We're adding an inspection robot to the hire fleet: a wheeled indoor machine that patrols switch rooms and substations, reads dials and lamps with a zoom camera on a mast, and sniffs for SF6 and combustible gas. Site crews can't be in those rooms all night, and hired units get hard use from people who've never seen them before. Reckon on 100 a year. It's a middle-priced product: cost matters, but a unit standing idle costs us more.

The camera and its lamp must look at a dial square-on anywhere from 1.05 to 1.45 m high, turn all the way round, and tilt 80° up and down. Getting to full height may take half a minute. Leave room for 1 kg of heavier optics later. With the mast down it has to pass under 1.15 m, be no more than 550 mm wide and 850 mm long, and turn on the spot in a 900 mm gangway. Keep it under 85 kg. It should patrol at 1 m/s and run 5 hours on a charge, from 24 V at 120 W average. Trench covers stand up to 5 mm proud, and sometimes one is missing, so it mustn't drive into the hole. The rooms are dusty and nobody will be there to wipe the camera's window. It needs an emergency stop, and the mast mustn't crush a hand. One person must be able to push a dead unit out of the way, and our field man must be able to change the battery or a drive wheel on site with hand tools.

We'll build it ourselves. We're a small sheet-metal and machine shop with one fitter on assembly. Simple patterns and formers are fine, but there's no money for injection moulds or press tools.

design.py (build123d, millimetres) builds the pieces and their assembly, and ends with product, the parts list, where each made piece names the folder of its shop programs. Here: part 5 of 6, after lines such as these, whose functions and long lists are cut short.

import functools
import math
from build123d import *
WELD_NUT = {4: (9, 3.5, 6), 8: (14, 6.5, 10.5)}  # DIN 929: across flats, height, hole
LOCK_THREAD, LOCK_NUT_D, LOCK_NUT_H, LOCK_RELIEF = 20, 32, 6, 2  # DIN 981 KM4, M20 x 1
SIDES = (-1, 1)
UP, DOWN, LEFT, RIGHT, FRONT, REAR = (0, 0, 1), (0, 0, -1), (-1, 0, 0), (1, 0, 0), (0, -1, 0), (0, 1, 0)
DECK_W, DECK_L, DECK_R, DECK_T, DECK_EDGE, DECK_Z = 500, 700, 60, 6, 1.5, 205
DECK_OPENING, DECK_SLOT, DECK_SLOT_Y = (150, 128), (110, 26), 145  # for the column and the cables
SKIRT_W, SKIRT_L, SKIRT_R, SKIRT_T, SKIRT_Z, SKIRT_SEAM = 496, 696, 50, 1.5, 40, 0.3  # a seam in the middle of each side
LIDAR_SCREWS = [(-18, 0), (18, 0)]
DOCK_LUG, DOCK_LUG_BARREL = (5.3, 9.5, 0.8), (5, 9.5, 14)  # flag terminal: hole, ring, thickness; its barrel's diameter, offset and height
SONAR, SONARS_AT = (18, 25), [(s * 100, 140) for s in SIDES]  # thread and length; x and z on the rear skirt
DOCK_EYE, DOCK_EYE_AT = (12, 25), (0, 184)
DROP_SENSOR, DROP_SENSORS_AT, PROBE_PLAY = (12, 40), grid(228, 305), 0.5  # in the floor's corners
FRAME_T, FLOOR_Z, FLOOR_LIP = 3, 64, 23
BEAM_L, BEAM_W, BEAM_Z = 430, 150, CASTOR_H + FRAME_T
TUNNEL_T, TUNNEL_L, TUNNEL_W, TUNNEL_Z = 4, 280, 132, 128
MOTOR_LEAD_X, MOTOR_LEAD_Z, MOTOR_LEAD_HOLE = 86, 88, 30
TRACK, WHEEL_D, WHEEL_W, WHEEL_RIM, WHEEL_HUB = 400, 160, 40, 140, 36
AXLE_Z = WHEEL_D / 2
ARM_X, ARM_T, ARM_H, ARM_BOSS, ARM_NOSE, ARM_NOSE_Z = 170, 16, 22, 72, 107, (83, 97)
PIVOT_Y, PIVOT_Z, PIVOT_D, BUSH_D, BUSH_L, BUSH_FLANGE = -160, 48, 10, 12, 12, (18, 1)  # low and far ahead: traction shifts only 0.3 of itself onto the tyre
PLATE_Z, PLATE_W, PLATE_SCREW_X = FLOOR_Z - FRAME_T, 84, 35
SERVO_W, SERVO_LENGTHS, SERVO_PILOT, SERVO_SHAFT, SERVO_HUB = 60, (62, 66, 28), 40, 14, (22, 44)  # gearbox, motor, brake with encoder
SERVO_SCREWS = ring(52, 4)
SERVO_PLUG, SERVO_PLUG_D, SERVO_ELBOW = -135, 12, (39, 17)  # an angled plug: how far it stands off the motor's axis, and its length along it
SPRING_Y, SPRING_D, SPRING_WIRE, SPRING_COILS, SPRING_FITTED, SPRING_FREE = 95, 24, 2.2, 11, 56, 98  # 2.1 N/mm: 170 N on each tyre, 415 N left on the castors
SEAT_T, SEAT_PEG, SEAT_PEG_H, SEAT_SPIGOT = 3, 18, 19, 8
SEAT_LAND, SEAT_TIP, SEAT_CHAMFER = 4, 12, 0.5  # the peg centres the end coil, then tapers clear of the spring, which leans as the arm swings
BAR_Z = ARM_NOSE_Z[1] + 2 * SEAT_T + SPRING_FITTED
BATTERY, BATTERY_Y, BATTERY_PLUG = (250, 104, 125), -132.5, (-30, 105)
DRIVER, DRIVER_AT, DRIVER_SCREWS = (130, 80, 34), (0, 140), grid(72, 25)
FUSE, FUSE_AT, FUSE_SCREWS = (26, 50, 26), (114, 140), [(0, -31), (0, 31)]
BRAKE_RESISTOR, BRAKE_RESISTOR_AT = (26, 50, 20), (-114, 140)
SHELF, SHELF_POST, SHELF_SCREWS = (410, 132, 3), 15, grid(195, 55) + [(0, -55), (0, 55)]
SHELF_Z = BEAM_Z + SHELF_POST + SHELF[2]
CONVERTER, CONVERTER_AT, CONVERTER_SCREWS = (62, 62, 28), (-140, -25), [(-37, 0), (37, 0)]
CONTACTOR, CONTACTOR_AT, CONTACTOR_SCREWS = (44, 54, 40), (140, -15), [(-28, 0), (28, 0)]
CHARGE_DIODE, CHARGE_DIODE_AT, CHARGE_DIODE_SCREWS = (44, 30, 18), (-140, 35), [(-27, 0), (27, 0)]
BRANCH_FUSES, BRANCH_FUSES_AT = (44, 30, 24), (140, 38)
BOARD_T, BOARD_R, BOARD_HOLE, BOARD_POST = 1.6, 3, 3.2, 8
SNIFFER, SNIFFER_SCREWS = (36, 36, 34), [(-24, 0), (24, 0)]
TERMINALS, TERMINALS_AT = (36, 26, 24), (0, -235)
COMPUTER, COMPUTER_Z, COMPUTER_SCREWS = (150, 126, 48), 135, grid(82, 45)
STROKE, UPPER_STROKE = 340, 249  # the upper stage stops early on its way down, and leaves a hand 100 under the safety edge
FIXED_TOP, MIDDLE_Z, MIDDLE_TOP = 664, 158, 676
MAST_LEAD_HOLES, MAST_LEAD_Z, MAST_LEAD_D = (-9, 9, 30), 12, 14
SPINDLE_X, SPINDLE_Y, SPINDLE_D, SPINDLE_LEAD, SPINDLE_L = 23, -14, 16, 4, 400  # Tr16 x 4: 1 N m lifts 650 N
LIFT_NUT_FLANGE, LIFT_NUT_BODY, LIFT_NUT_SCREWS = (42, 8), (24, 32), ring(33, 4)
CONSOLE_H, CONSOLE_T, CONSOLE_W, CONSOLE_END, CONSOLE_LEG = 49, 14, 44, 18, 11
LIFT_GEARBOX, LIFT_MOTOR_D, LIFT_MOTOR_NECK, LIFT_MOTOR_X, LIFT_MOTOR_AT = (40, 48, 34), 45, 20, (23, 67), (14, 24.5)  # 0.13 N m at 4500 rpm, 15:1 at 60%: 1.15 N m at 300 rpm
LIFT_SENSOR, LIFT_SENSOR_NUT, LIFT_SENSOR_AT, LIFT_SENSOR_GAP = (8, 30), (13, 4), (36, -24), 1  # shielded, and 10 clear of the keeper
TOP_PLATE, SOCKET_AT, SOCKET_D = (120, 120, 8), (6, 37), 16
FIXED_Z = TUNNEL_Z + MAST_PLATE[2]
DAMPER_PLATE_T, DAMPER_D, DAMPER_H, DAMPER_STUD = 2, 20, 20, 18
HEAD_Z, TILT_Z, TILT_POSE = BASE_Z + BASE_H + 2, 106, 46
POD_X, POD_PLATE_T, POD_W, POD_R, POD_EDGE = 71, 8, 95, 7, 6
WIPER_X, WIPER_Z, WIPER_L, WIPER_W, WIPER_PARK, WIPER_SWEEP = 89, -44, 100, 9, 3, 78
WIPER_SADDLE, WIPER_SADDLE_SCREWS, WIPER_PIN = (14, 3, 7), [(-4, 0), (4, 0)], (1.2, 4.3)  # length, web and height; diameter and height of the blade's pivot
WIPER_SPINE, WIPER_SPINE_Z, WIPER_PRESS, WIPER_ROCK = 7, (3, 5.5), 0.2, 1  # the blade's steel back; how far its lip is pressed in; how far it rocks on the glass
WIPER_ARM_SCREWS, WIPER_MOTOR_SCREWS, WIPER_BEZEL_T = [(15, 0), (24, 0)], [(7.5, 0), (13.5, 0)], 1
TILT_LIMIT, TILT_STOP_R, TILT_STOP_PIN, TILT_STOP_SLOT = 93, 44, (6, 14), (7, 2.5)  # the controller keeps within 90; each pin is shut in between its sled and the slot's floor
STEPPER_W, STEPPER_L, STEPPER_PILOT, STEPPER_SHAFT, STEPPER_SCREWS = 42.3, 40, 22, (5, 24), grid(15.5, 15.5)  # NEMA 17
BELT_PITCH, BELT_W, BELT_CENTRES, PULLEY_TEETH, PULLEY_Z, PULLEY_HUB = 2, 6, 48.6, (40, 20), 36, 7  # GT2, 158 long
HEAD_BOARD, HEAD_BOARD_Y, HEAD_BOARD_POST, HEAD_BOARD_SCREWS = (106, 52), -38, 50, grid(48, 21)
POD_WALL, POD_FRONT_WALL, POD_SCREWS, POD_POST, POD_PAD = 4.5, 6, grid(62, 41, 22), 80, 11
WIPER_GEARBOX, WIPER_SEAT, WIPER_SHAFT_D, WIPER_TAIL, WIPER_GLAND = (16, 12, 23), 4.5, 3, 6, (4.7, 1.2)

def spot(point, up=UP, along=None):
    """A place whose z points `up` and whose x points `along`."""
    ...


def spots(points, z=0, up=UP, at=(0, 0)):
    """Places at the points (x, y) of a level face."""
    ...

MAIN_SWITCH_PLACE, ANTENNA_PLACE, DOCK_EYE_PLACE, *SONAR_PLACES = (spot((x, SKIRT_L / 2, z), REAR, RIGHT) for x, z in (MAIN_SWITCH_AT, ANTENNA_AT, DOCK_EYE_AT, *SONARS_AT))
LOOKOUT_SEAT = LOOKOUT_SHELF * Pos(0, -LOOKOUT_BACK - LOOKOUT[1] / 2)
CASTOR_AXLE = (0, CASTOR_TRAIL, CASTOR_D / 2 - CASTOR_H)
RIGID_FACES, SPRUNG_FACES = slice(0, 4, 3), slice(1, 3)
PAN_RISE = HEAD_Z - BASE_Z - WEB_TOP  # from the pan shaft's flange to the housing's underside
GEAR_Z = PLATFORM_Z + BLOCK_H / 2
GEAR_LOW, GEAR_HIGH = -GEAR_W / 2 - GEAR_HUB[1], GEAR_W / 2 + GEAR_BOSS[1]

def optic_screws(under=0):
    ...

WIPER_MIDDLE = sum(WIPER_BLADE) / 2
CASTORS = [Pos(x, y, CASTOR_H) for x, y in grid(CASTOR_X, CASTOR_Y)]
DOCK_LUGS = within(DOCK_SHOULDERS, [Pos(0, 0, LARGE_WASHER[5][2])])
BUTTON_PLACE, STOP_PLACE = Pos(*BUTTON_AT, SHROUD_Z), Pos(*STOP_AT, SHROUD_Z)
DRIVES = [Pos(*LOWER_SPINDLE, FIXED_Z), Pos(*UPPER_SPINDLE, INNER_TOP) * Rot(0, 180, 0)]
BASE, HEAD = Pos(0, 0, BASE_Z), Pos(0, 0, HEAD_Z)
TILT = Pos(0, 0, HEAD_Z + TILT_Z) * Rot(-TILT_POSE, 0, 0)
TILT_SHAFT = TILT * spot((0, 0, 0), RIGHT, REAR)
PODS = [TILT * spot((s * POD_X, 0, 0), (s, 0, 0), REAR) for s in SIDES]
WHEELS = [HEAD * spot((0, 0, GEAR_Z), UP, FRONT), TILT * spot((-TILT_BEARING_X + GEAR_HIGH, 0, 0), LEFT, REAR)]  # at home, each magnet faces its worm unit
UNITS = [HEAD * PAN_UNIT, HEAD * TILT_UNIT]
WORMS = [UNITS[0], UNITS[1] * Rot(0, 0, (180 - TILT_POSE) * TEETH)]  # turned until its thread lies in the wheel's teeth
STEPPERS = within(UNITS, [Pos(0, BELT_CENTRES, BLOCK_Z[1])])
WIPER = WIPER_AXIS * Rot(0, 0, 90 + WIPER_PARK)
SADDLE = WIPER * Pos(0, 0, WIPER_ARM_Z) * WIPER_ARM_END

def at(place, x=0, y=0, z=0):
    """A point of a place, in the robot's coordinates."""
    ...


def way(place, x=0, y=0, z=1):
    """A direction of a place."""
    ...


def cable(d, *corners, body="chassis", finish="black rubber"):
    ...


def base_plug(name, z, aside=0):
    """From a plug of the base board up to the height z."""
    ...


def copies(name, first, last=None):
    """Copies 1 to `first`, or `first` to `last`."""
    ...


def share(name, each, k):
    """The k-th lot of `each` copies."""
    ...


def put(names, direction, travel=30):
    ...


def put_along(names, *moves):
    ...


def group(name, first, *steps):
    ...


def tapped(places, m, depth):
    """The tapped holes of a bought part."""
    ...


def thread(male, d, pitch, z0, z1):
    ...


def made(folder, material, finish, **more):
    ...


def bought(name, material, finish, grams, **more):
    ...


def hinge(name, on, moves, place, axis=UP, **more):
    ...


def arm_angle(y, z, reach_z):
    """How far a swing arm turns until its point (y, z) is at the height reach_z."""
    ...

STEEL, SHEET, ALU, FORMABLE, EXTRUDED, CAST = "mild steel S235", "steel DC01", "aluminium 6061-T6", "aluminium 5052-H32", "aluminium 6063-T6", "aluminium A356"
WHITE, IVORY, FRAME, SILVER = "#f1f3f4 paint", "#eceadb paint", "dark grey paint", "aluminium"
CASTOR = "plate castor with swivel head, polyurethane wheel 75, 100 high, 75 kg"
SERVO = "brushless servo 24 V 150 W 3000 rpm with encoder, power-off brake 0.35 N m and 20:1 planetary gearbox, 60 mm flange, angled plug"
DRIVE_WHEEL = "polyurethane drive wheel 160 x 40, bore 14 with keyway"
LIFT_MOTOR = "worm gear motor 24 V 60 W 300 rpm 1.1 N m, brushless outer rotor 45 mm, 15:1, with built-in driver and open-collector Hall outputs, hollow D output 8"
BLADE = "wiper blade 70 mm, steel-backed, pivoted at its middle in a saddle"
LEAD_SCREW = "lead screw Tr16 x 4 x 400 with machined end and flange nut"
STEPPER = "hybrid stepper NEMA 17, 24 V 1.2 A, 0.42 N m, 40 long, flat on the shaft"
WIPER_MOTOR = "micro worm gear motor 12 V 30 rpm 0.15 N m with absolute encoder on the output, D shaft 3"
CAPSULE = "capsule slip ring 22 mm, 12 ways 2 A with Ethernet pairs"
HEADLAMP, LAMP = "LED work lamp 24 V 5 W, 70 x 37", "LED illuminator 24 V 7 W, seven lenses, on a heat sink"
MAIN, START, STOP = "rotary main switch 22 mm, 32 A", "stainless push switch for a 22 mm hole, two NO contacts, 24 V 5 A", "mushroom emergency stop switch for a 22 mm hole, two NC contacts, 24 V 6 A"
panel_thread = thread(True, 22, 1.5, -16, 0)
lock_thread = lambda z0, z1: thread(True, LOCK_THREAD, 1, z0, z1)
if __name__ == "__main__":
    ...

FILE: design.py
    standard = {
        "ISO4762 M2x3": ["Saddle screw"], "ISO4762 M2x5": ["Wiper arm screw"], "ISO4762 M2x10": ["Wiper motor screw"], "ISO4762 M4x35": ["Housing screw"], "ISO4762 M4x45": ["Lift motor screw"],
        "ISO4762 M4x10": ["Nut plate screw"], "ISO4762 M5x8": ["Rack screw"], "ISO4762 M5x10": ["Strap screw", "Plate screw"], "ISO4762 M5x12": ["Clevis screw", "Wheel screw"], "ISO4762 M5x14": ["Pan shaft screw"],
        "ISO4762 M5x25": ["Servo screw"], "ISO4762 M6x16": ["Bar screw"], "ISO4762 M8x16": ["Castor screw"], "ISO4762 M8x20": ["Mast bolt"],
        "ISO7380 M3x5": ["Speaker screw"], "ISO7380 M3x6": ["Base board screw", "Head board screw", "Stepper screw", "Optic screw", "Floor screw", "Unit screw", "Beam screw", "Hood screw"],
        "ISO7380 M3x8": ["Lidar screw", "Slip ring screw", "Motor plate screw", "Shelf screw", "Sensor bracket screw"], "ISO7380 M3x10": ["Headlight screw", "Home sensor screw"],
        "ISO7380 M3x14": ["Look-ahead screw"], "ISO7380 M3x16": ["Fan screw", "Dock screw"], "CLINCH M3": ["Skirt nut"], "CLINCH M4": ["Rack nut", "Door nut", "Ear nut"], "CLINCH M5": ["Floor nut"],
        "ISO7380 M4x8": ["Computer screw", "Shroud screw", "Sled screw", "Door screw", "Tray side screw"], "ISO7380 M4x10": ["Foot screw"], "ISO7380 M4x16": ["Lift nut screw"],
        "ISO7380 M5x10": ["Tray screw"], "ISO7380 M5x16": ["Tilt block screw"], "ISO7380 M5x30": ["Pan block screw"], "ISO7380 M6x16": ["Head bolt"], "ISO4017 M6x120": ["Tow screw"],
        "ISO10642 M3x8": ["Cap screw"], "ISO10642 M3x10": ["Post screw"], "ISO10642 M4x12": ["Holder screw", "Guide rod screw"], "ISO10642 M4x14": ["Pod screw"],
        "ISO10642 M4x20": ["Push tube screw", "Flag screw"], "ISO10642 M5x20": ["Port screw"], "ISO10642 M6x20": ["Console screw"],
        "ISO2338 4x12": ["Tilt block dowel"], "ISO2338 4x30": ["Pan block dowel"], "ISO2338 6x14": ["Stop pin"],
        "ISO4026 M3x5": ["Worm pulley screw", "Motor pulley screw", "Wiper set screw"], "ISO4026 M5x6": ["Pivot set screw"], "ISO4032 M5": ["Dock nut"], "ISO7040 M6": ["Damper nut"],
        "BEARING 608": ["Worm inner ring", "Worm outer ring"], "BEARING 6000": ["Spindle inner ring", "Spindle outer ring"], "ORING 3x1": ["Wiper O-ring"]}
    pieces = {
        **{name: {"bought": size} for size, names in standard.items() for name in names},
        "Skirt screw": {"bought": "ISO7380 M3x6", "finish": "blackened steel"},
        "Deck screw": {"bought": "ISO4762 M4x16", "finish": "blackened steel"},
        "Deck flush screw": {"bought": "ISO10642 M4x16", "finish": "blackened steel"},

        "Floor pan": made("floor_pan", STEEL, FRAME), "Side frame": made("side_frame", STEEL, FRAME), "Tunnel": made("tunnel", STEEL, FRAME),
        "Front beam": made("front_beam", STEEL, FRAME), "Rear beam": made("rear_beam", STEEL, FRAME), "Spring bar": made("spring_bar", ALU, SILVER),
        "Outrigger": made("outrigger", STEEL, FRAME), "Battery stop": made("battery_stop", STEEL, FRAME), "Dock bracket": made("dock_bracket", STEEL, FRAME), "Slot cover": made("slot_cover", SHEET, FRAME),
        "Front skirt": made("front_skirt", SHEET, WHITE), "Rear skirt": made("rear_skirt", SHEET, WHITE), "Ledge": made("ledge", SHEET, WHITE), "Deck": made("deck", ALU, SILVER),
        "Look-ahead bracket": made("lookout_bracket", SHEET, WHITE), "Sensor bracket": made("sensor_bracket", SHEET, "zinc steel"),
        "Edge rail": made("edge_rail", STEEL, "zinc steel"), "Tilt spacer": made("tilt_spacer", "stainless steel 304", "stainless steel"),
        "Hanger plate": made("hanger_plate", STEEL, "zinc steel"), "Droop plate": made("droop_plate", STEEL, "zinc steel"),
        "Swing arm": made("swing_arm", ALU, SILVER), "Clevis": made("clevis", ALU, SILVER), "Pivot pin": made("pivot_pin", "stainless steel 303", "stainless steel"),
        "Spring seat": made("spring_seat", "acetal (POM)", "black plastic"), "Wheel spring": made("wheel_spring", "spring steel", "blackened steel"),
        "Battery strap": made("battery_strap", SHEET, "zinc steel"), "Shelf": made("shelf", FORMABLE, SILVER), "Rack": made("rack", SHEET, "zinc steel"),
        "Vent bracket": made("vent_bracket", SHEET, "black paint"), "Lidar stool": made("lidar_stool", SHEET, "black paint"), "Base board": made("base_board", "FR4", "green"),
        "Battery pad": made("battery_pad", "foam", "black"), "Vent seal": made("vent_seal", "foam", "black"), "Sensor hood": made("sensor_hood", "PA12", "dark grey plastic"),
        "Dock block": made("dock_block", "acetal (POM)", "black plastic"), "Dock contact": made("dock_contact", "brass C360", "nickel"),
        "Shroud half": made("shroud_half", SHEET, WHITE), "Shroud back": made("shroud_back", SHEET, WHITE), "Shroud door": made("shroud_door", SHEET, WHITE), "Shroud cap": made("shroud_cap", SHEET, WHITE),
        "Foot": made("foot", "ABS", "#f7f7f2 plastic"),
        "Mast plate": made("mast_plate", ALU, SILVER), "Nut plate": made("nut_plate", ALU, SILVER), "Top plate": made("top_plate", ALU, SILVER),
        "Fixed tube": made("fixed_tube", EXTRUDED, SILVER), "Middle tube": made("middle_tube", EXTRUDED, SILVER), "Inner tube": made("inner_tube", EXTRUDED, SILVER),
        "Push tube": made("push_tube", EXTRUDED, SILVER), "Guide rod": made("guide_rod", "free-cutting steel 11SMnPb30", "zinc steel"), "Coil sleeve": made("coil_sleeve", "PVC", "grey plastic"),
        "Slider": made("slider", "acetal (POM)", "light grey plastic"), "Sprung slider": made("sprung_slider", "acetal (POM)", "light grey plastic"),
        "Stop pad": made("stop_pad", "acetal (POM)", "light grey plastic"),
        "Fixed collar": made("fixed_collar", "PA12", "dark grey plastic"), "Middle collar": made("middle_collar", "PA12", "dark grey plastic"),
        "Console": made("console", ALU, SILVER), "Keeper": made("keeper", STEEL, "zinc steel"), "Home flag": made("home_flag", SHEET, "zinc steel"),
        "Tray": made("tray", SHEET, WHITE), "Tray ear": made("tray_ear", SHEET, "zinc steel"), "Damper plate": made("damper_plate", FORMABLE, "black paint"), "Foam ring": made("foam_ring", "foam", "black"),
        "Pan base": made("pan_base", CAST, IVORY), "Lower housing": made("lower_housing", ALU, IVORY), "Upper housing": made("upper_housing", ALU, IVORY),
        "Pan shaft": made("pan_shaft", "stainless steel 303", "stainless steel", threads=lock_thread(PAN_RISE + GEAR_Z + GEAR_HIGH + 1.8, PAN_RISE + GEAR_Z + GEAR_HIGH + 7.8)),
        "Tilt shaft": made("tilt_shaft", "stainless steel 303", "stainless steel", threads=[t for s in SIDES for t in lock_thread(s * (POD_X + POD_PLATE_T + 1.8), s * (POD_X + POD_PLATE_T + 7.8))]),
        "Seal holder": made("seal_holder", ALU, "black"), "Bearing cap": made("bearing_cap", ALU, "black"), "Seal sleeve": made("seal_sleeve", "stainless steel 303", "stainless steel"),
        "Worm block": made("worm_block", ALU, SILVER), "Worm": made("worm", "alloy steel 42CrMo4", "steel"), "Worm wheel": made("worm_wheel", "phosphor bronze", "bronze"),
        "Motor plate": made("motor_plate", FORMABLE, SILVER), "Head board": made("head_board", "FR4", "blue"),
        "Housing gasket": made("housing_gasket", "rubber EPDM", "grey rubber"), "Pod gasket": made("pod_gasket", "foam", "grey rubber"),
        "Pod plate": made("pod_plate", ALU, IVORY), "Lamp shell": made("lamp_shell", CAST, IVORY), "Camera shell": made("camera_shell", CAST, IVORY), "Sled": made("sled", FORMABLE, "black"),
        "Wiper hub": made("wiper_hub", "stainless steel 303", "steel"), "Wiper bezel": made("wiper_bezel", "stainless steel 304", "steel"),
        "Wiper arm": made("wiper_arm", "stainless spring steel 301", "stainless steel", flexible=True),

        **{name: bought("DIN 929 weld nut M8", "steel", "steel", 6, threads=thread(False, 8, 1.25, 0, WELD_NUT[8][1])) for name in ("Weld nut", "Castor nut")},
        "Deck nut": bought("DIN 929 weld nut M4", "steel", "steel", 1.2, threads=thread(False, 4, 0.7, 0, WELD_NUT[4][1])),
        "Deck grommet": bought("rubber edge strip for 6 mm plate, 250 long", "rubber", "black rubber", 8),
        "Tunnel grommet": bought("rubber grommet 30 x 25 x 4", "rubber", "black rubber", 3), "Mast grommet": bought("rubber grommet 14 x 9 x 2.5", "rubber", "black rubber", 1),
        "Edge grommet": bought("rubber grommet 8 x 3 x 3", "rubber", "black rubber", 0.4), "Ledge grommet": bought("rubber grommet 8 x 3 x 1.5", "rubber", "black rubber", 0.3),
        "Floor strip": bought("rubber edge strip for 3 mm plate, 168 long", "rubber", "black rubber", 5), "Foot trim": bought("self-adhesive foam tape 3 x 6, 950 long", "foam", "white", 2),
        "Slider spring": bought("wave spring washer for bearing 608, 21.6 x 17.8 x 0.3, 30 N", "spring steel", "blackened steel", 0.28, flexible=True),
        "Tilt spring": bought("wave spring washer for bearing 6004, 41.6 x 35 x 0.5, 75 N", "spring steel", "blackened steel", 1.56, flexible=True),
        "Foot washer": bought("large washer M4, ISO 7093", "steel", "zinc steel", 0.8), "Tow washer": bought("large washer M6, ISO 7093", "steel", "zinc steel", 2.8),

        "Dock washer": bought("large washer M5, ISO 7093, brass", "brass", "nickel", 1.6), "Dock spring washer": bought("spring lock washer M5, DIN 127 B", "spring steel", "zinc steel", 0.4),
        "Dock lug": bought("flag ring terminal M5 for 2.5 mm2, tinned copper", "copper", "nickel", 1.5),
        "Safety edge": bought("pressure-sensitive safety edge 8 x 12 as a frame, 24 V, trips under 30 N and 2 mm, with end resistor 8k2", "rubber EPDM", "light grey rubber", 65),
        "Head socket": bought("M16 panel socket, 12 ways 3 A", "brass", "nickel", 18, threads=thread(True, SOCKET_D, 0.75, 0, -16) + thread(True, SOCKET_D, 0.75, 3, 12)),
        "Head plug": bought("M16 cable plug, 12 ways 3 A", "brass", "nickel", 26, threads=thread(False, SOCKET_D, 0.75, 4, 12)),
        "Socket nut": bought("panel nut M16 x 0.75", "brass", "nickel", 3, threads=thread(False, SOCKET_D, 0.75, 0, 3)),
        "Breather": bought("breather plug M6", "plastic", "black plastic", 1, threads=thread(True, 6, 1, 0, -6)),
        "Castor plate": bought(CASTOR, "steel", "zinc steel", 153), "Castor fork": bought(CASTOR, "steel", "zinc steel", 194), "Castor wheel": bought(CASTOR, "polyurethane", "grey", 87),
        "Pivot bush": bought("flanged plain bush 10 x 12 x 12, steel-backed bronze and PTFE", "steel", "steel", 4),
        "Pivot circlip": bought("DIN 471 circlip 10 x 1", "spring steel", "blackened steel", 0.4, flexible=True), "Spindle circlip": bought("DIN 471 circlip 10 x 1", "spring steel", "blackened steel", 0.4, flexible=True),
        "Wheel servo": bought(SERVO, "steel", "black paint", 1950, threads=tapped(spots(SERVO_SCREWS), 5, 11)),
        "Wheel shaft": bought(SERVO, "steel", "steel", 95, threads=tapped([Pos(0, 0, SERVO_HUB[1] - 0.3)], 5, 12.7)),
        "Wheel core": bought(DRIVE_WHEEL, "aluminium", SILVER, 520), "Tyre": bought(DRIVE_WHEEL, "polyurethane", "dark grey rubber", 220),
        "Wheel key": bought("DIN 6885 A parallel key 5 x 5 x 16", "steel", "steel", 3), "Wheel washer": bought("large washer 5.3 x 22 x 2", "steel", "zinc steel", 6),
        "Battery": bought("lithium battery pack 24 V 30 Ah with protection board, thermistor and RS-485 gauge", "plastic", "blue plastic", 5600),
        "Wheel driver": bought("two-channel servo driver 24 V 2 x 20 A with a logic supply of its own, CAN, safe torque off, brake outputs and a chopper at 31 V", "aluminium", "black paint", 420),
        "Brake resistor": bought("brake resistor 3.3 ohm 50 W in an aluminium case", "aluminium", SILVER, 70),
        "Branch fuses": bought("fuse holder with a 7.5 A and a 10 A fuse", "plastic", "black plastic", 45),
        "Safety relay": bought("two-channel safety relay 24 V 2 W with cross-fault detection, monitored reset and feedback loop", "plastic", "yellow plastic", 140),
        "Edge relay": bought("safety relay for 8k2 edges 24 V 2 W, 10 ms, two force-guided gold contacts and a potential-free signal output", "plastic", "yellow plastic", 130),
        "Fuse": bought("fuse holder with 30 A fuse", "plastic", "black plastic", 40), "Converter": bought("DC-DC converter 24 V to 12 V 8 A", "aluminium", SILVER, 220),
        "Contactor": bought("safety contactor 40 A with mirror contact, coil 24 V", "plastic", "grey plastic", 160), "Charge diode": bought("ideal diode module 60 V 20 A with 15 A fuse", "aluminium", "black paint", 45),
        "Shelf post": bought("hexagon standoff M3 x 15, male and female", "brass", "brass", 3, threads=thread(True, 3, 0.5, 0, -6) + thread(False, 3, 0.5, SHELF_POST, SHELF_POST - 8)),
        "Base board post": bought("hexagon standoff M3 x 8, male and female", "brass", "brass", 2, threads=thread(True, 3, 0.5, 0, -6) + thread(False, 3, 0.5, BOARD_POST, 2)),
        "Base board rest": bought("nylon hexagon standoff M3 x 8, male and female", "PA6", "white plastic", 0.3, threads=thread(True, 3, 0.5, 0, -6)),
        "Head board post": bought("hexagon standoff M3 x 50, female", "brass", "brass", 10, threads=thread(False, 3, 0.5, 0, 8) + thread(False, 3, 0.5, HEAD_BOARD_POST, HEAD_BOARD_POST - 8)),
        "Pod post": bought("hexagon standoff M4 x 80, male and female", "steel", "zinc steel", 26, threads=thread(True, 4, 0.7, 0, -6) + thread(False, 4, 0.7, POD_POST, POD_POST - 8)),
        "Speaker": bought("loudspeaker 40 x 40 with amplifier, 12 V 3 W", "steel", "black", 35), "Fan": bought("fan 40 x 10, 24 V 1 W", "plastic", "black plastic", 15),
        "Lidar": bought("scanning laser rangefinder 270 degrees, 50 x 50 x 70, 12 V 4 W, Ethernet", "plastic", "black plastic", 130, threads=tapped(spots(LIDAR_SCREWS, 0, DOWN), 3, 7)),
        "SF6 module": bought("SF6 gas sensor module 24 V, RS-485", "plastic", "grey plastic", 70), "Gas module": bought("combustible gas sensor module 24 V, RS-485", "plastic", "grey plastic", 70),
        "Climate module": bought("temperature, humidity and sound sensor module 24 V, RS-485", "plastic", "white plastic", 50),
        "Front terminals": bought("plug-in distribution block, 20 ways", "plastic", "green plastic", 35),
        "Marker strip": bought("curved LED marker strip, red, 24 V 1 W", "PC", "#f0182c plastic", 12),
        "Headlight": bought(HEADLAMP, "aluminium", "#7f9fcc paint", 35), "Headlight lens": bought(HEADLAMP, "PC", "#f4fbff plastic", 8),
        "Main switch": bought(MAIN, "plastic", "black plastic", 45, threads=panel_thread), "Main switch knob": bought(MAIN, "plastic", "red plastic", 6),
        "Start button": bought(START, "stainless steel 304", "stainless steel", 29, threads=panel_thread), "Start button face": bought(START, "stainless steel 304", "stainless steel", 5),
        "Stop button": bought(STOP, "PA6", "black plastic", 42, threads=panel_thread), "Stop button head": bought(STOP, "PA6", "red plastic", 14),
        "Panel nut": bought("panel nut M22 x 1.5", "brass", "nickel", 6, threads=thread(False, 22, 1.5, 0, 4)),
        "Antenna": bought("Wi-Fi and 4G puck antenna, M12 stud", "plastic", "black plastic", 40, threads=thread(True, 12, 1, 0, -14)),
        **{name: bought("panel nut M12 x 1", "brass", "nickel", 4, threads=thread(False, 12, 1, 0, 4)) for name in ("Antenna nut", "Probe nut")},
        "Sonar": bought("ultrasonic range sensor M18, 24 V, RS-485", "plastic", "black plastic", 14, threads=thread(True, SONAR[0], 1, 0, -SONAR[1])),
        "Sonar nut": bought("panel nut M18 x 1", "brass", "nickel", 8, threads=thread(False, SONAR[0], 1, 0, 4)),
        "Dock eye": bought("infrared docking sensor M12, 24 V, RS-485", "plastic", "black plastic", 6, threads=thread(True, DOCK_EYE[0], 1, 0, -DOCK_EYE[1])),
        "Drop sensor": bought("photoelectric sensor M12 with background suppression, 100 mm, 24 V, NPN open collector, dark-on", "brass", "nickel", 18,
                              threads=thread(True, DROP_SENSOR[0], 1, 0, -DROP_SENSOR[1])),
        "Look-ahead sensor": bought("laser time-of-flight distance sensor 24 V 1 W, 1.5 m, 5 ms, NPN open collector, on outside its window", "plastic", "black plastic", 12),
        "Computer": bought("fanless industrial computer 12 V 25 W", "aluminium", "dark grey paint", 1100), "Router": bought("industrial Wi-Fi and 4G router 12 V 5 W, four ports", "steel", "black paint", 260),
        "Lift motor": bought(LIFT_MOTOR, "steel", "zinc steel", 520), "Lift motor hub": bought(LIFT_MOTOR, "steel", "steel", 35),
        "Spindle": bought(LEAD_SCREW, "steel", "steel", 520, threads=thread(True, SPINDLE_D, SPINDLE_LEAD, 0, SPINDLE_L)),
        "Lift nut": bought(LEAD_SCREW, "bronze", "bronze", 130, threads=thread(False, SPINDLE_D, SPINDLE_LEAD, 0, LIFT_NUT_BODY[1])),
        "Lift sensor": bought("inductive proximity switch M8 x 30, shielded, 24 V, 2 mm on all metals, NPN open collector", "brass", "nickel", 8,
                              threads=thread(True, LIFT_SENSOR[0], 1, 0, -LIFT_SENSOR[1])),
        "Lift sensor nut": bought("panel nut M8 x 1", "brass", "nickel", 3, threads=thread(False, LIFT_SENSOR[0], 1, 0, LIFT_SENSOR_NUT[1])),
        "Damper": bought("rubber buffer mount 20 x 20 M6, stud 18 mm and tapped hole", "steel", "black", 20, threads=thread(True, 6, 1, 0, -DAMPER_STUD) + thread(False, 6, 1, DAMPER_H, DAMPER_H - 7)),
        "Slip ring": bought(CAPSULE, "plastic", "black plastic", 22), "Slip ring rotor": bought(CAPSULE, "plastic", "black plastic", 4),
        "Pan inner ring": bought("ball bearing 6907-2RS, 35 x 55 x 10", "bearing steel", "steel", 26), "Pan outer ring": bought("ball bearing 6907-2RS, 35 x 55 x 10", "bearing steel", "steel", 48),
        "Tilt inner ring": bought("ball bearing 6905-2RS, 25 x 42 x 9", "bearing steel", "steel", 15), "Tilt outer ring": bought("ball bearing 6905-2RS, 25 x 42 x 9", "bearing steel", "steel", 27),
        "Pan seal": bought("shaft seal 40 x 50 x 5", "rubber NBR", "black rubber", 6), "Tilt seal": bought("shaft seal 30 x 37 x 4", "rubber NBR", "black rubber", 4),
        "Worm wheel key": bought("DIN 6885 A parallel key 4 x 4 x 16", "steel", "steel", 2), "Pod key": bought("DIN 6885 A parallel key 4 x 4 x 8", "steel", "steel", 1),
        "Lock nut": bought("DIN 981 lock nut KM4, M20 x 1", "steel", "blackened steel", 19, threads=thread(False, LOCK_THREAD, 1, 0, LOCK_NUT_H)),
        "Home magnet": {"bought": "MAGNET 4x10"}, "Home sensor": bought("Hall home switch 3.3 V, 30 mT, on a carrier", "plastic", "black plastic", 3),
        "Worm shim": bought("DIN 988 shim rings 15 x 21, a pack of 1 mm", "steel", "steel", 1.3), "Bar shim": bought("DIN 988 shim rings 7 x 13, a pack of 1 mm", "steel", "steel", 0.7),
        "Stepper": bought(STEPPER, "steel", "black paint", 272, threads=tapped(spots(STEPPER_SCREWS), 3, 4.5)), "Stepper shaft": bought(STEPPER, "steel", "steel", 8),
        "Worm pulley": bought("timing pulley GT2, 40 teeth, 6 mm belt, bore 8", "aluminium", SILVER, 17, threads=tapped([spot((10, 0, PULLEY_HUB / 2), RIGHT)], 3, 6)),
        "Motor pulley": bought("timing pulley GT2, 20 teeth, 6 mm belt, bore 5", "aluminium", SILVER, 6, threads=tapped([spot((7.8, 0, PULLEY_HUB / 2), RIGHT)], 3, 5.3)),
        "Belt": bought("timing belt round-tooth 2 mm, 6 wide, endless, 158 long, 79 teeth", "rubber", "black rubber", 1.2, flexible=True),
        "Camera": bought("zoom block network camera, 1080p, 20x, 12 V 4 W", "plastic", "black", 190, threads=tapped(optic_screws(), 3, 6)),
        "Lamp": bought(LAMP, "aluminium", "black", 260, threads=tapped(optic_screws(), 3, 6)), "Lamp lens": bought(LAMP, "acrylic", "chrome", 2),
        "Lamp window": bought("window glass 68 x 3", "glass", "clear", 27), "Camera window": bought("coated window glass 68 x 3", "glass", "black glass", 27),
        "Wiper motor": bought(WIPER_MOTOR, "steel", "zinc steel", 24, threads=tapped(spots(WIPER_MOTOR_SCREWS, -WIPER_SEAT), 2, 5.5)), "Wiper shaft": bought(WIPER_MOTOR, "steel", "steel", 1.5),
        "Wiper saddle": bought(BLADE, "stainless steel 304", "stainless steel", 3, threads=tapped(spots(WIPER_SADDLE_SCREWS), 2, WIPER_SADDLE[1])),
        "Wiper spine": bought(BLADE, "stainless steel 304", "stainless steel", 4), "Wiper blade": bought(BLADE, "rubber EPDM", "black rubber", 0.5)}

    HANDS, AXES = ("left", "right"), ("pan", "tilt")
    lift_drive = lambda k: [*(f"{name}-{k}" for name in ("Console", "Lift motor", "Keeper", "Spindle outer ring", "Sensor bracket", "Lift sensor")), *share("Lift motor screw", 4, k),
                            *(c for name in ("Sensor bracket screw", "Lift sensor nut", "Console screw") for c in share(name, 2, k))]
    pod_pieces = [name for kind in ("Pod plate", "Stop pin", "Pod gasket", "Pod key", "Seal sleeve", "Sled", "Tilt inner ring") for name in copies(kind, 2)]
    head_pieces = {"Lower housing": 1, "Upper housing": 1, "Housing gasket": 1, "Housing screw": 4, "Pan outer ring": 2, "Seal holder": 1, "Pan seal": 1, "Holder screw": 4, "Slip ring rotor": 1,
                   "Worm block": 2, "Pan block screw": 2, "Tilt block screw": 2, "Worm outer ring": 4, "Worm shim": 2, "Motor plate": 2, "Motor plate screw": 8, "Stepper": 2, "Stepper screw": 8,
                   "Belt": 2, "Home sensor": 2, "Home sensor screw": 2, "Head board": 1, "Head board post": 4, "Post screw": 4, "Head board screw": 4, "Bearing cap": 2, "Cap screw": 8,
                   "Tilt outer ring": 2, "Tilt spacer": 1, "Tilt spring": 1, "Tilt seal": 2, "Pan block dowel": 1, "Tilt block dowel": 1}
    top_pieces = {"Inner tube": 1, "Top plate": 1, "Tray": 1, "Damper plate": 2, "Tray screw": 4, "Damper": 4, "Damper nut": 4, "Foam ring": 2, "Head bolt": 4, "Pan base": 1, "Pan shaft": 1,
                  "Tray ear": 2, "Ear nut": 4, "Tray side screw": 4, "Edge rail": 1, "Safety edge": 1, "Edge grommet": 1, "Head socket": 1, "Socket nut": 1, "Head plug": 1, "Breather": 1,
                  "Pan shaft screw": 4, "Slip ring": 1, "Slip ring screw": 3, "Pan inner ring": 2, "Worm wheel": 1, "Home magnet": 1, "Worm wheel key": 1, "Lock nut": 1}
    pad_row = lambda k: share("Slider", 2, k) + share("Sprung slider", 2, k) + share("Slider spring", 4, k)
    bodies = {
        "chassis": ["Floor pan-1"],
        **{f"{hand} arm": [f"Swing arm-{k}", f"Wheel servo-{k}", f"Spring seat-{k}", f"Pivot pin-{k}", f"Pivot circlip-{k}", f"Pivot set screw-{k}", *share("Servo screw", 4, k)] for k, hand in enumerate(HANDS, 1)},
        **{f"{hand} wheel": [f"{name}-{k}" for name in ("Wheel shaft", "Wheel key", "Wheel core", "Tyre", "Wheel washer", "Wheel screw")] for k, hand in enumerate(HANDS, 1)},
        **{f"castor {part} {k}": [f"Castor {part}-{k}"] for k in range(1, 5) for part in ("fork", "wheel")},
        "middle tube": ["Middle tube-1", "Middle collar-1", "Nut plate-1", "Push tube-1", "Home flag-1", "Coil sleeve-1", *pad_row(2), *pad_row(3), *copies("Stop pad", 2), *copies("Nut plate screw", 4),
                        *copies("Push tube screw", 4), *copies("Lift nut", 2), *copies("Lift nut screw", 4), *copies("Flag screw", 4)],
        "mast top": [*(c for name, count in top_pieces.items() for c in copies(name, count)), *lift_drive(2), *pad_row(4), *copies("Stop pad", 3, 4), *copies("Port screw", 5, 8),
                     "Guide rod-2", "Guide rod screw-2"],
        **{f"{stage} spindle": [f"{name}-{k}" for name in ("Spindle", "Lift motor hub", "Spindle inner ring", "Spindle circlip")] for k, stage in enumerate(("lower", "upper"), 1)},
        "head": [c for name, count in head_pieces.items() for c in copies(name, count)],
        **{f"{axis} worm": [f"Worm-{k}", f"Worm pulley-{k}", f"Worm pulley screw-{k}", *share("Worm inner ring", 2, k)] for k, axis in enumerate(AXES, 1)},
        **{f"{axis} rotor": [f"Stepper shaft-{k}", f"Motor pulley-{k}", f"Motor pulley screw-{k}"] for k, axis in enumerate(AXES, 1)},
        "pods": ["Tilt shaft-1", "Worm wheel-2", "Home magnet-2", "Worm wheel key-2", "Lock nut-2", "Lock nut-3", *pod_pieces, "Lamp shell-1", "Camera shell-1", "Lamp-1", "Camera-1", "Lamp window-1",
                 "Camera window-1", "Wiper motor-1", "Wiper O-ring-1", "Wiper bezel-1", *copies("Wiper motor screw", 2), *copies("Lamp lens", 7), *copies("Pod screw", 8), *copies("Sled screw", 4),
                 *copies("Optic screw", 4), *copies("Pod post", 8)],
        "wiper": ["Wiper shaft-1", "Wiper hub-1", "Wiper set screw-1", "Wiper arm-1", "Wiper saddle-1", *copies("Wiper arm screw", 2), *copies("Saddle screw", 2)],
        "wiper blade": ["Wiper spine-1", "Wiper blade-1"],
        "main switch": ["Main switch knob-1"], "start button": ["Start button face-1"], "stop button": ["Stop button head-1"]}

    droop = arm_angle(ARM_NOSE, ARM_NOSE_Z[0], PLATE_Z)
    bump = arm_angle(SPRING_Y + SEAT_TIP / 2 - SEAT_CHAMFER, ARM_NOSE_Z[1] + SEAT_T + SEAT_PEG_H, BAR_Z - SEAT_T - SEAT_PEG_H)
    tilt_ends = [s * TILT_LIMIT - TILT_POSE for s in SIDES]
    slide = lambda name, on, moves, z, stroke: {"name": name, "type": "slide", "on": on, "moves": moves, "at": [0, 0, z], "axis": UP, "range": [0, stroke]}
    joints = [
        *[hinge(f"{hand} arm", "chassis", f"{hand} arm", Pos(s * ARM_X, PIVOT_Y, PIVOT_Z), RIGHT, range=[droop, bump]) for s, hand in zip(SIDES, HANDS)],
        *[hinge(f"{hand} wheel", f"{hand} arm", f"{hand} wheel", Pos(s * TRACK / 2, 0, AXLE_Z), RIGHT) for s, hand in zip(SIDES, HANDS)],
        *[hinge(f"castor swivel {k}", "chassis", f"castor fork {k}", p) for k, p in enumerate(CASTORS, 1)],
        *[hinge(f"castor wheel {k}", f"castor fork {k}", f"castor wheel {k}", p * Pos(*CASTOR_AXLE), RIGHT) for k, p in enumerate(CASTORS, 1)],
        slide("lower lift", "chassis", "middle tube", FIXED_TOP, STROKE), slide("upper lift", "middle tube", "mast top", MIDDLE_TOP, UPPER_STROKE),
        hinge("lower spindle", "chassis", "lower spindle", DRIVES[0] * Pos(0, 0, CONSOLE_H)), hinge("upper spindle", "mast top", "upper spindle", DRIVES[1] * Pos(0, 0, CONSOLE_H)),
        hinge("pan", "mast top", "head", HEAD), hinge("tilt", "head", "pods", TILT, LEFT, range=tilt_ends),
        *[hinge(f"{axis} worm", "head", f"{axis} worm", p) for axis, p in zip(AXES, UNITS)],
        *[hinge(f"{axis} rotor", "head", f"{axis} rotor", p) for axis, p in zip(AXES, STEPPERS)],
        hinge("main switch", "chassis", "main switch", MAIN_SWITCH_PLACE, range=[0, 90]),
        hinge("wiper", "pods", "wiper", WIPER, DOWN, range=[0, WIPER_SWEEP]),
        hinge("wiper blade", "wiper", "wiper blade", WIPER * Pos(WIPER_MIDDLE, 0, WIPER_PIN[1]), REAR, range=[-WIPER_ROCK, WIPER_ROCK], holds_by="load"),  # the glass levels it
        *[{"name": name, "type": "slide", "on": "chassis", "moves": name, "at": at(p), "axis": DOWN, "range": [0, travel]} for name, p, travel in (("start button", BUTTON_PLACE, 3), ("stop button", STOP_PLACE, 5))]]

    # ---- Order of assembly
    # Screws in tapped holes, set screws and the three lock nuts get medium thread locker; in the head it also seals the holes and countersinks.
    # Each worm block is swung in until its worm runs without play at the wheel's tightest place; the pair is run in, set again, and packed with worm gear grease.
    # The spindles and the sprung sliders' backs are greased; shim strips hold those sliders down while the tubes go together, and are then drawn out.
    # Service, all with the mast down and without power: the foot slides up the shroud, and the battery lifts out of the hatch under it; the shroud's door bares the computer;
    # the front and rear skirts slide off; the head comes off after four screws and one plug; each drive drops out of the floor after six screws.
    # To push a dead robot, the two tow screws go with their washers through the deck's slots into the swing arms and draw the braked wheels 11 off the floor.
    face_ways = (RIGHT, REAR, LEFT, FRONT)

    def pad_steps(row):
        """Rows 1 and 3 go into the mouth of a tube, rows 2 and 4 on the foot of one, with its stop pads."""
        def fit(name, out):
            return put_along(name, [-14 * v for v in out], (0, 0, 60)) if row % 2 else put(name, out, 10)

        steps = [fit(name, out) for name, out in zip(share("Slider", 2, row), face_ways[RIGID_FACES])]
        for k, out in enumerate(face_ways[SPRUNG_FACES], 2 * row - 1):
            back = out if row % 2 else [-v for v in out]
            steps += [group(f"sprung slider {k}", f"Sprung slider-{k}", put(share("Slider spring", 2, k), back, 10)), fit(f"@sprung slider {k}", out)]
        return steps + [fit(name, out) for name, out in zip(share("Stop pad", 2, row // 2), face_ways[RIGID_FACES]) if row % 2 == 0]

    def wheel_drive(k):
        out, back = (RIGHT, LEFT) if k == 2 else (LEFT, RIGHT)
        return [group(f"clevis {k}", f"Clevis-{k}", *[put_along(name, (-s * (BUSH_L - 0.5), 0, 0), (0, 40, 0)) for s, name in zip(SIDES, share("Pivot bush", 2, k))]),
                group(f"arm {k}", f"Swing arm-{k}", put(f"Spring seat-{k}", UP),
                      put([f"Wheel servo-{k}", f"Wheel shaft-{k}"], back, 70), put(share("Servo screw", 4, k), out, 40), put(f"Wheel key-{k}", REAR, 80),
                      put([f"Wheel core-{k}", f"Tyre-{k}"], out, 60), put(f"Wheel washer-{k}", out), put(f"Wheel screw-{k}", out),
                      put(f"@clevis {k}", FRONT, 60), put(f"Pivot pin-{k}", back, 60), put(f"Pivot circlip-{k}", out, 10), put(f"Pivot set screw-{k}", DOWN),
                      put(f"Hanger plate-{k}", UP), put(share("Clevis screw", 4, k), UP), put(f"Wheel spring-{k}", UP, 40)),
                put(f"@arm {k}", DOWN, 140), put(f"Droop plate-{k}", DOWN), put(share("Plate screw", 6, k), DOWN)]

    def lift_motor_steps(k, out):
        return [put(f"Keeper-{k}", out, 60), put([f"Spindle inner ring-{k}", f"Spindle outer ring-{k}"], out, 60), put(f"Spindle circlip-{k}", out, 40),
                put(f"Console-{k}", out, 70), put([f"Lift motor-{k}", f"Lift motor hub-{k}"], out, 70), put(share("Lift motor screw", 4, k), out, 60),
                group(f"home switch {k}", f"Sensor bracket-{k}", put(f"Lift sensor-{k}", out, 50), put(f"Lift sensor nut-{2 * k - 1}", out, 16), put(f"Lift sensor nut-{2 * k}", [-v for v in out], 25)),
                put(f"@home switch {k}", way(DRIVES[k - 1], 1, 0, 0), 70), put(share("Sensor bracket screw", 2, k), way(DRIVES[k - 1], 1, 0, 0), 70)]

    def worm_unit(k):
        unit = UNITS[k - 1]
        out, back = way(unit), way(unit, z=-1)
        rings = lambda n: [f"Worm inner ring-{n}", f"Worm outer ring-{n}"]
        return [group(f"worm {k}", f"Worm-{k}", put(rings(2 * k - 1), back), put(rings(2 * k), out, 50)),
                group(f"worm unit {k}", f"Worm block-{k}", put(f"Worm shim-{k}", out, 80), put(f"@worm {k}", out, 90), put(f"Home sensor-{k}", way(unit, 0, 1, 0)),
                      put(f"Home sensor screw-{k}", way(unit, 0, 1, 0)), put(f"Motor plate-{k}", out, 40), put(share("Motor plate screw", 4, k), out),
                      put([f"Stepper-{k}", f"Stepper shaft-{k}"], back, 100), put(share("Stepper screw", 4, k), out), put([f"Worm pulley-{k}", f"Motor pulley-{k}"], out),
                      put(f"Worm pulley screw-{k}", way(WORMS[k - 1], 1, 0, 0), 20), put(f"Motor pulley screw-{k}", way(unit, 1, 0, 0)), {"put": [f"Belt-{k}"], "in_place": "wound"}),
                group(f"worm wheel {k}", f"Worm wheel-{k}", put(f"Home magnet-{k}", way(WHEELS[k - 1])))]

    def cap_steps(k):
        out, back = way(PODS[k - 1]), way(PODS[k - 1], z=-1)
        return [group(f"cap {k}", f"Bearing cap-{k}", put(f"Tilt seal-{k}", back), put(("Tilt spacer-1", "Tilt spring-1")[k - 1], back), put([f"Tilt inner ring-{k}", f"Tilt outer ring-{k}"], back)),
                put(f"@cap {k}", out, 50), put(share("Cap screw", 4, k), out)]

    def pod_steps(k, optic, shell_steps):
        pod = PODS[k - 1]
        out, below = way(pod), way(pod, 0, -1, 0)
        return [put(f"Seal sleeve-{k}", out, 40), put(f"Pod key-{k}", way(pod, 1, 0, 0), 110),
                group(f"pod plate {k}", f"Pod plate-{k}", put(f"Stop pin-{k}", out), put(f"Pod gasket-{k}", out)), put(f"@pod plate {k}", out), put(f"Lock nut-{k + 1}", out),
                put(share("Pod post", 4, k), out), group(f"sled {k}", f"Sled-{k}", put(optic, way(pod, 0, 1, 0), 60), put(share("Optic screw", 2, k), below)),
                put(f"@sled {k}", out, 90), put(share("Sled screw", 2, k), out, 90),
                group(f"shell {k}", *shell_steps), put(f"@shell {k}", out, 110), put(share("Pod screw", 4, k), out)]

    ahead, behind = way(WIPER), way(WIPER, z=-1)
    skirt_steps = lambda first, out: [put(copies("Skirt screw", first, first + 4), out), put(copies("Skirt screw", first + 5, first + 6), LEFT), put(copies("Skirt screw", first + 7, first + 8), RIGHT)]
    strip_steps = lambda end, first: [put(f"Marker strip-{first + k}", (-s * 0.7071, -end * 0.7071, 0), 20) for k, s in enumerate(SIDES)]
    order = [
        {"put": ["Floor pan-1"]}, put(copies("Floor nut", 12), UP), put(copies("Floor nut", 13, 14), DOWN), put(["Front beam-1", "Rear beam-1"], UP, 60), put(copies("Side frame", 2), UP, 60),
        put(copies("Deck nut", 12), DOWN, 10), put(copies("Castor nut", 16), UP), put(["Slot cover-1", "Dock bracket-1"], UP, 100),
        group("tunnel", "Tunnel-1", put(copies("Weld nut", 4), DOWN, 20)), put("@tunnel", UP, 160), put(copies("Outrigger", 4) + ["Battery stop-1"], UP, 160), put(copies("Tunnel grommet", 2), REAR),
        put_along("Floor strip-1", (0, -10, 0), (0, 0, -40)),
        *[put([f"Castor {part}-{k}" for part in ("plate", "fork", "wheel")], DOWN, 80) for k in range(1, 5)], put(copies("Castor screw", 16), DOWN, 110),
        put(["Wheel driver-1", "Fuse-1", "Brake resistor-1"], UP, 150), put(copies("Floor screw", 8), UP), put(copies("Drop sensor", 4), DOWN, 70), put(copies("Probe nut", 4), UP, 60),
        group("spring bar", "Spring bar-1", put(copies("Spring seat", 3, 4), DOWN)), put("@spring bar", UP, 80), put(copies("Bar shim", 4), UP, 40),
        put(copies("Bar screw", 2), LEFT), put(copies("Bar screw", 3, 4), RIGHT),
        *wheel_drive(1), *wheel_drive(2),
        put(copies("Shelf post", 6), UP), put("Shelf-1", UP, 90), put(copies("Shelf screw", 6), UP), put(["Converter-1", "Contactor-1", "Charge diode-1", "Branch fuses-1"], UP, 90), put(copies("Unit screw", 8), UP),
        put(copies("Base board post", 4) + ["Base board rest-1"], UP), put("Base board-1", UP, 80), put(copies("Base board screw", 4), UP),
        group("speaker", "Vent bracket-1", put("Speaker-1", REAR, 50), put(copies("Speaker screw", 4), REAR), put("Vent seal-1", FRONT)),
        group("fan", "Vent bracket-2", put("Fan-1", REAR, 50), put(copies("Fan screw", 4), REAR), put("Vent seal-2", FRONT)),
        group("lidar", "Lidar stool-1", put("Lidar-1", UP), put(copies("Lidar screw", 2), DOWN)), put("@speaker", UP, 100), put("@fan", UP, 100), put("@lidar", UP, 100),
        put(["SF6 module-1", "Gas module-1", "Climate module-1", "Front terminals-1"], UP, 100), put(copies("Beam screw", 14), UP, 10), put("Sensor hood-1", UP, 100), put(copies("Hood screw", 2), UP),

        group("lift train", "Nut plate-1", put(["Spindle-1", "Lift nut-1"], UP, 60), put(copies("Lift nut screw", 4), UP, 40), put("Push tube-1", UP), put(copies("Push tube screw", 4), DOWN),
              put("Coil sleeve-1", UP), *lift_motor_steps(1, DOWN), put(["Spindle-2", "Lift nut-2"], UP, 430), put("Home flag-1", UP, 60), put(copies("Flag screw", 4), UP), *lift_motor_steps(2, UP)),
        group("inner stage", "Inner tube-1", *pad_steps(4)),
        group("middle stage", "Middle tube-1", *pad_steps(3), put("@inner stage", DOWN, 650), put("@lift train", DOWN, 650),
              *[put(f"Nut plate screw-{k}", out) for k, out in enumerate(face_ways, 1)], *pad_steps(2)),
        group("mast plate", "Mast plate-1", put("Guide rod-1", UP), put("Guide rod screw-1", DOWN)),
        group("mast", "Fixed tube-1", *pad_steps(1), put("@middle stage", DOWN, 690), put(copies("Mast grommet", 3), REAR), put("@mast plate", DOWN, 440),
              put(copies("Port screw", 4) + copies("Console screw", 2), DOWN), put("Fixed collar-1", UP, 160), put("Middle collar-1", UP, 150), put("Edge grommet-1", REAR)),
        put("@mast", UP, 100), put(copies("Mast bolt", 4), UP),

        put("Deck-1", UP, 630), put(copies("Deck screw", 4) + copies("Deck flush screw", 8), UP), put("Deck grommet-1", UP), put(copies("Tow washer", 2), UP), put(copies("Tow screw", 2), UP, 130),
        group("front skirt", "Front skirt-1", put(copies("Skirt nut", 2), REAR), put("Ledge-1", UP, 60), put(copies("Look-ahead bracket", 2), UP), *strip_steps(-1, 1),
              put(["Headlight-1", "Headlight lens-1"], FRONT), put(copies("Headlight screw", 2), FRONT), put(copies("Ledge grommet", 2), FRONT),
              put(copies("Look-ahead sensor", 2), way(LOOKOUT_SEAT)), put(copies("Look-ahead screw", 4), way(LOOKOUT_SEAT))),
        put("@front skirt", FRONT, 380), *skirt_steps(1, FRONT),
        group("rear skirt", "Rear skirt-1", *strip_steps(1, 3), put(["Main switch-1", "Main switch knob-1"], REAR, 50), put(["Antenna-1", "Dock eye-1", *copies("Sonar", 2)], REAR, 40),
              put(["Panel nut-1", "Antenna nut-1", "Probe nut-5", *copies("Sonar nut", 2)], FRONT, 50)),
        put("@rear skirt", REAR, 380), *skirt_steps(10, REAR),
        group("dock", "Dock block-1", put(copies("Dock contact", 2), REAR), *[put(copies(name, 2), FRONT) for name in ("Dock washer", "Dock lug", "Dock spring washer", "Dock nut")]),
        put("@dock", REAR), put(copies("Dock screw", 4), REAR),
        group("rack", "Rack-1", put(copies("Rack nut", 10), FRONT)), put("@rack", UP, 520), put(copies("Rack screw", 4), UP),
        group("shroud back", "Shroud back-1", put(copies("Door nut", 2), FRONT)),
        group("shroud", "Shroud half-1", put("@shroud back", REAR), put("Shroud cap-1", UP), put(["Start button-1", "Start button face-1"], UP, 40),
              put(["Stop button-1", "Stop button head-1"], UP, 50), put(copies("Panel nut", 2, 3), DOWN, 50)),
        put("@shroud", UP, 630), put(copies("Shroud screw", 6), UP), put(["Computer-1", "Router-1", "Safety relay-1", "Edge relay-1"], REAR, 140), put(copies("Computer screw", 10), REAR, 120),
        put("Battery-1", UP, 160), group("strap", "Battery strap-1", put(copies("Battery pad", 2), DOWN)), put("@strap", UP, 160), put(copies("Strap screw", 2), UP, 160),
        group("foot", "Foot-1", put("Foot trim-1", DOWN, 60)), put("@foot", UP, 630), put(copies("Foot washer", 2), UP), put(copies("Foot screw", 2), UP),
        put_along("Shroud door-1", (0, 0, 25), (0, 30, 0)), put(copies("Door screw", 2), REAR),
        group("top plate", "Top plate-1", put("Head socket-1", UP), put("Socket nut-1", DOWN), put("Guide rod-2", DOWN), put("Guide rod screw-2", UP)),
        put("@top plate", UP, 440), put(copies("Port screw", 5, 8) + copies("Console screw", 3, 4), UP),
        group("ears", "Edge rail-1", put("Tray ear-1", LEFT), put("Tray ear-2", RIGHT), put(copies("Ear nut", 2), RIGHT, 10), put(copies("Ear nut", 3, 4), LEFT, 10), put("Safety edge-1", DOWN)),
        put("@ears", UP, 60), put(copies("Tray screw", 4), UP),

        *worm_unit(1), *worm_unit(2),
        group("tilt shaft", "Tilt shaft-1", put("Worm wheel key-2", way(TILT_SHAFT, 1, 0, 0))),
        group("upper head", "Upper housing-1", put_along("@worm unit 2", (2, 0, 0), (0, 0, -130)), put("Tilt block dowel-1", LEFT), put_along("@worm wheel 2", (0, 12, 0), (0, 0, -100)),
              put("@tilt shaft", RIGHT, 190), *cap_steps(1), *cap_steps(2), put(copies("Tilt block screw", 2), LEFT),
              *pod_steps(1, ["Lamp-1", *copies("Lamp lens", 7)], ["Lamp shell-1", put("Lamp window-1", ahead)]),
              *pod_steps(2, "Camera-1", ["Camera shell-1", put("Camera window-1", ahead), put_along(["Wiper motor-1", "Wiper shaft-1"], way(WIPER, z=-17), (-80, 0, 0)),
                                         put("Wiper O-ring-1", ahead), put("Wiper bezel-1", ahead), put(copies("Wiper motor screw", 2), ahead), put("Wiper hub-1", ahead),
                                         put("Wiper set screw-1", way(WIPER, -1, 0, 0)),
                                         group("wiper arm", ["Wiper saddle-1", "Wiper spine-1", "Wiper blade-1"], put("Wiper arm-1", way(SADDLE)), put(copies("Saddle screw", 2), way(SADDLE))),
                                         put("@wiper arm", ahead), put(copies("Wiper arm screw", 2), ahead)])),
        group("seal holder", "Seal holder-1", put("Pan seal-1", UP)), group("pan shaft", "Pan shaft-1", put("Worm wheel key-1", FRONT)),
        # The slip ring's three small plugs go up the pan shaft one after another, and all leads are plugged in before the upper head closes the housing.
        group("head", "Lower housing-1", put(["Pan inner ring-2", "Pan outer ring-2"], DOWN, 40), put(["Pan inner ring-1", "Pan outer ring-1"], DOWN), put("@seal holder", DOWN),
              put(copies("Holder screw", 4), DOWN), put("@pan shaft", DOWN, 80), put("@worm wheel 1", UP, 60), put("Lock nut-1", UP),
              put(["Slip ring-1", "Slip ring rotor-1"], DOWN, 50), put(copies("Slip ring screw", 3), DOWN),
              put_along("@worm unit 1", (0, 7.5, 0), (0, 0, 60)), put("Pan block dowel-1", DOWN, 50), put(copies("Pan block screw", 2), DOWN, 50),
              put(copies("Head board post", 4), UP, 70), put(copies("Post screw", 4), DOWN), put("Head board-1", UP), put(copies("Head board screw", 4), UP),
              put("Housing gasket-1", UP, 80), put("@upper head", UP, 160), put(copies("Housing screw", 4), DOWN, 70)),
        group("upper damper plate", "Damper plate-2", put("Foam ring-2", DOWN)), group("lower damper plate", "Damper plate-1", put("Foam ring-1", UP)),
        group("head on its tray", "Pan base-1", put("Breather-1", RIGHT), put("@upper damper plate", DOWN), put(copies("Damper", 4), DOWN), put(copies("Head bolt", 4), UP),
              put("@head", UP, 40), put(copies("Pan shaft screw", 4), DOWN, 90), put("@lower damper plate", DOWN), put("Tray-1", DOWN), put(copies("Damper nut", 4), DOWN, 40)),
        put("Head plug-1", UP), put("@head on its tray", UP, 80), put(copies("Tray side screw", 2), LEFT), put(copies("Tray side screw", 3, 4), RIGHT)]

    # ---- Electrics
    # Battery rail, 21 to 29 V, 30 A, in 6 mm2: battery > fuse > main switch > contactor's input. The black returns of battery, dock and base board meet at the wheel driver.
    #   motor rail, 25 A: contactor > wheel driver (2 x 20 A peak; its chopper sends the braking energy to the brake resistor) > each wheel's motor (1.5 mm2), encoder and brake in one cable;
    #     contactor > 10 A branch fuse > base board > a 4 A fuse for each lift motor, whose own driver limits it to 3.3 A, and a 2 A fuse for the head's two stepper drivers
    #   logic rail: contactor's input > 7.5 A branch fuse > base board, which makes 3.3 V and has a fuse for each lead that leaves it: head 2 A, front 1.5 A, rear 1 A, wheel driver's logic 1 A,
    #     safety relays 1 A, lifts' logic and home switches 0.5 A, converter 3 A. The converter's 12 V (37 W drawn) goes to the computer, on to the router and, with the speaker's signal, to the front terminals
    # Charging, 10 A from the dock's charger, three hours: dock contact > charge diode with its fuse > main switch; the contacts are dead when undocked.
    #   The base board measures the dock's, the pack's and the motor rail's voltage; the pack reports charge, current and temperature.
    # Base board: each lift's power (0.5 mm2), logic supply, enable, up, down, Hall outputs and home switch in one cable, the upper with the safety edge; CAN > wheel driver; RS-232 > computer;
    #   RS-485 > pack, gas and climate modules, sonars, dock eye and head; inputs for the drop and look-ahead sensors; low-side outputs > headlight, marker strips, fan (off while it listens) and contactor coil.
    #   The sensors' inputs are pulled up to 3.3 V. Of two sensors that share an input, either pulls it low when it loses the floor.
    #   One contact of the start button goes to the computer, the other to the safety relay's reset.
    # Stop: each of the button's two NC contacts is a channel of the safety relay, which stays off until it is reset. One output feeds the contactor's coil, the other frees the wheel driver
    #   (safe torque off) and the lift motors. Without them wheels, lifts, pan and tilt lose power, and the wheel brakes close. The contactor's mirror contact lies in the relay's feedback loop.
    # Precharge: the controller switches a 47 ohm 5 W resistor on to the motor rail, which has no idle load, and closes the contactor at 90% (0.25 s at 2200 uF).
    #   After 0.6 s it gives up, which is 10 J into a shorted rail; a 0.2 A resettable fuse backs it up.
    # Crush guard: the safety edge goes to the edge relay alone. The down input of each lift motor runs through a contact of that relay, so a pressed or broken edge stops both lifts
    #   whatever the controller does; up stays free, and the relay's signal output tells the controller.
    # Head: both rails, RS-485 and Ethernet through the plug on the mast and the slip ring > head board > steppers (1.2 A), home sensors, lamp, and 12 V 1 A for camera and wiper bridge.
    # Video: camera > head board > slip ring > coil > base board > router; lidar and computer have the router's other ports.
    # The cables are tied to the frame every 150 and the coils' tails to the guide rods; those to the skirts and the shroud have a service loop; neither is drawn
    LOOM, OVER = FIXED_Z + MAST_LEAD_Z, 187  # heights of the cables into the mast, and over the outriggers
    terminals = lambda x, y, z: ((TERMINALS_AT[0] + x, TERMINALS_AT[1] + y, BEAM_Z + TERMINALS[2]), (TERMINALS_AT[0] + x, TERMINALS_AT[1] + y, z))
    down_to = lambda x, y, z, top: ((x, y, z), (x, y, top))
    fuse_top, driver_top, contactor_top, switch_y = FLOOR_Z + FUSE[2], FLOOR_Z + DRIVER[2], SHELF_Z + CONTACTOR[2], SKIRT_L / 2 - 36
    branch_top, diode_top, sniffer_top, drop_top = SHELF_Z + BRANCH_FUSES[2], SHELF_Z + CHARGE_DIODE[2], BEAM_Z + SNIFFER[2], PLATE_Z + DROP_SENSOR[1]
    strip_end = lambda place: (at(place, 20, 20), at(place * Rot(0, 0, 45), SKIRT_R - SKIRT_T - 4))
    shaft = lambda x, y, z: at(TILT_SHAFT, x, y, z)

    from_lug = lambda k: [at(DOCK_LUGS[k], DOCK_LUG_BARREL[1], 0, DOCK_LUG_BARREL[2] + more) for more in (0, 14)]
    on_can = lambda z: LIFT_MOTOR_AT[0] + math.sqrt((LIFT_MOTOR_D / 2) ** 2 - (z - LIFT_MOTOR_AT[1]) ** 2) + SPINDLE_Y  # y of a lift motor's rear side, z from its plate
    to_computer = lambda x, z: ((x, DECK_SLOT_Y, z), (x, DECK_SLOT_Y, 232), (x, 105, 252), (x, 105, DECK_Z + COMPUTER_Z - COMPUTER[1] / 2))
    from_pack = lambda x, y, z: [(reach, BATTERY_Y + BATTERY_PLUG[0] + y, FLOOR_Z + BATTERY_PLUG[1] + z) for reach in (BATTERY[0] / 2 + 10, x)]
    in_head = lambda *points: [at(HEAD, *p) for p in points]
    # Each pod's lead rises behind the front wall and comes down to the shaft in a loop that is long enough for both ends of the tilt
    to_shaft = lambda x, side: [*in_head((x, -62, 96), (x, -62, 152)), "pods", shaft(-48, side, x), shaft(-24, side, x), shaft(0, side, x)]

    def motor_lead(s, arm, servo):
        """It leaves the plug along the motor, and bows freely to the tunnel's grommet."""
        x = s * MOTOR_LEAD_X
        lead = cable(9, (x, TUNNEL_W / 2 + 4, MOTOR_LEAD_Z - 2), (x, 92, MOTOR_LEAD_Z + 2), (s * 62, 112, 132), *down_to(s * 14, 115, 130, driver_top))
        return {**lead, "through": [[arm, at(servo, SERVO_ELBOW[0], 0, SERVO_PLUG + SERVO_ELBOW[1]), way(servo)], *lead["through"]]}

    cables = [
        cable(7, *from_pack(172, -4, -2), (172, -95, OVER), (158, 20, OVER), (118, 80, OVER), *down_to(118, 128, OVER, fuse_top), finish="red rubber"),
        cable(7, *from_pack(162, 4, -2), (162, -95, OVER), (148, 10, OVER), (96, 84, OVER), *down_to(58, 138, OVER, driver_top)),
        cable(3, *from_pack(154, 0, 5), (154, -105, 194), (130, -10, 194), (100, 100, 194), (60, 180, 194), (-40, 190, 194), *base_plug("battery", 194)[::-1]),
        cable(7, *down_to(118, 156, 172, fuse_top)[::-1], (-110, 156, 172), (-146, 230, 172), (-146, switch_y, 172), finish="red rubber"),
        cable(7, (-154, switch_y, 172), (-154, 275, 180), (-100, 255, 193), *down_to(126, 255, 193, contactor_top), finish="red rubber"),
        cable(7, *down_to(152, 228, 188, contactor_top)[::-1], *down_to(45, 168, 188, driver_top), finish="red rubber"),
        *[cable(7, *down_to(x, y, 186, contactor_top)[::-1], *down_to(x, 306, 186, branch_top), finish="red rubber") for x, y in ((136, 255), (156, 240))],
        *[cable(4, *down_to(x, y, z, branch_top)[::-1], *base_plug("supply", z, aside)[::-1], finish="red rubber") for x, y, z, aside in ((124, 294, 165, 6), (146, 287, 175, -2))],
        cable(5, *base_plug("supply", 164, -6), (84, 205, 164), *down_to(56, 172, 164, driver_top)),
        cable(4, (-DRIVER[0] / 2, DRIVER_AT[1], 76), (BRAKE_RESISTOR_AT[0] + BRAKE_RESISTOR[0] / 2, DRIVER_AT[1], 76)),
        cable(5, *base_plug("converter", 170), *down_to(-130, 235, 170, SHELF_Z + CONVERTER[2])),
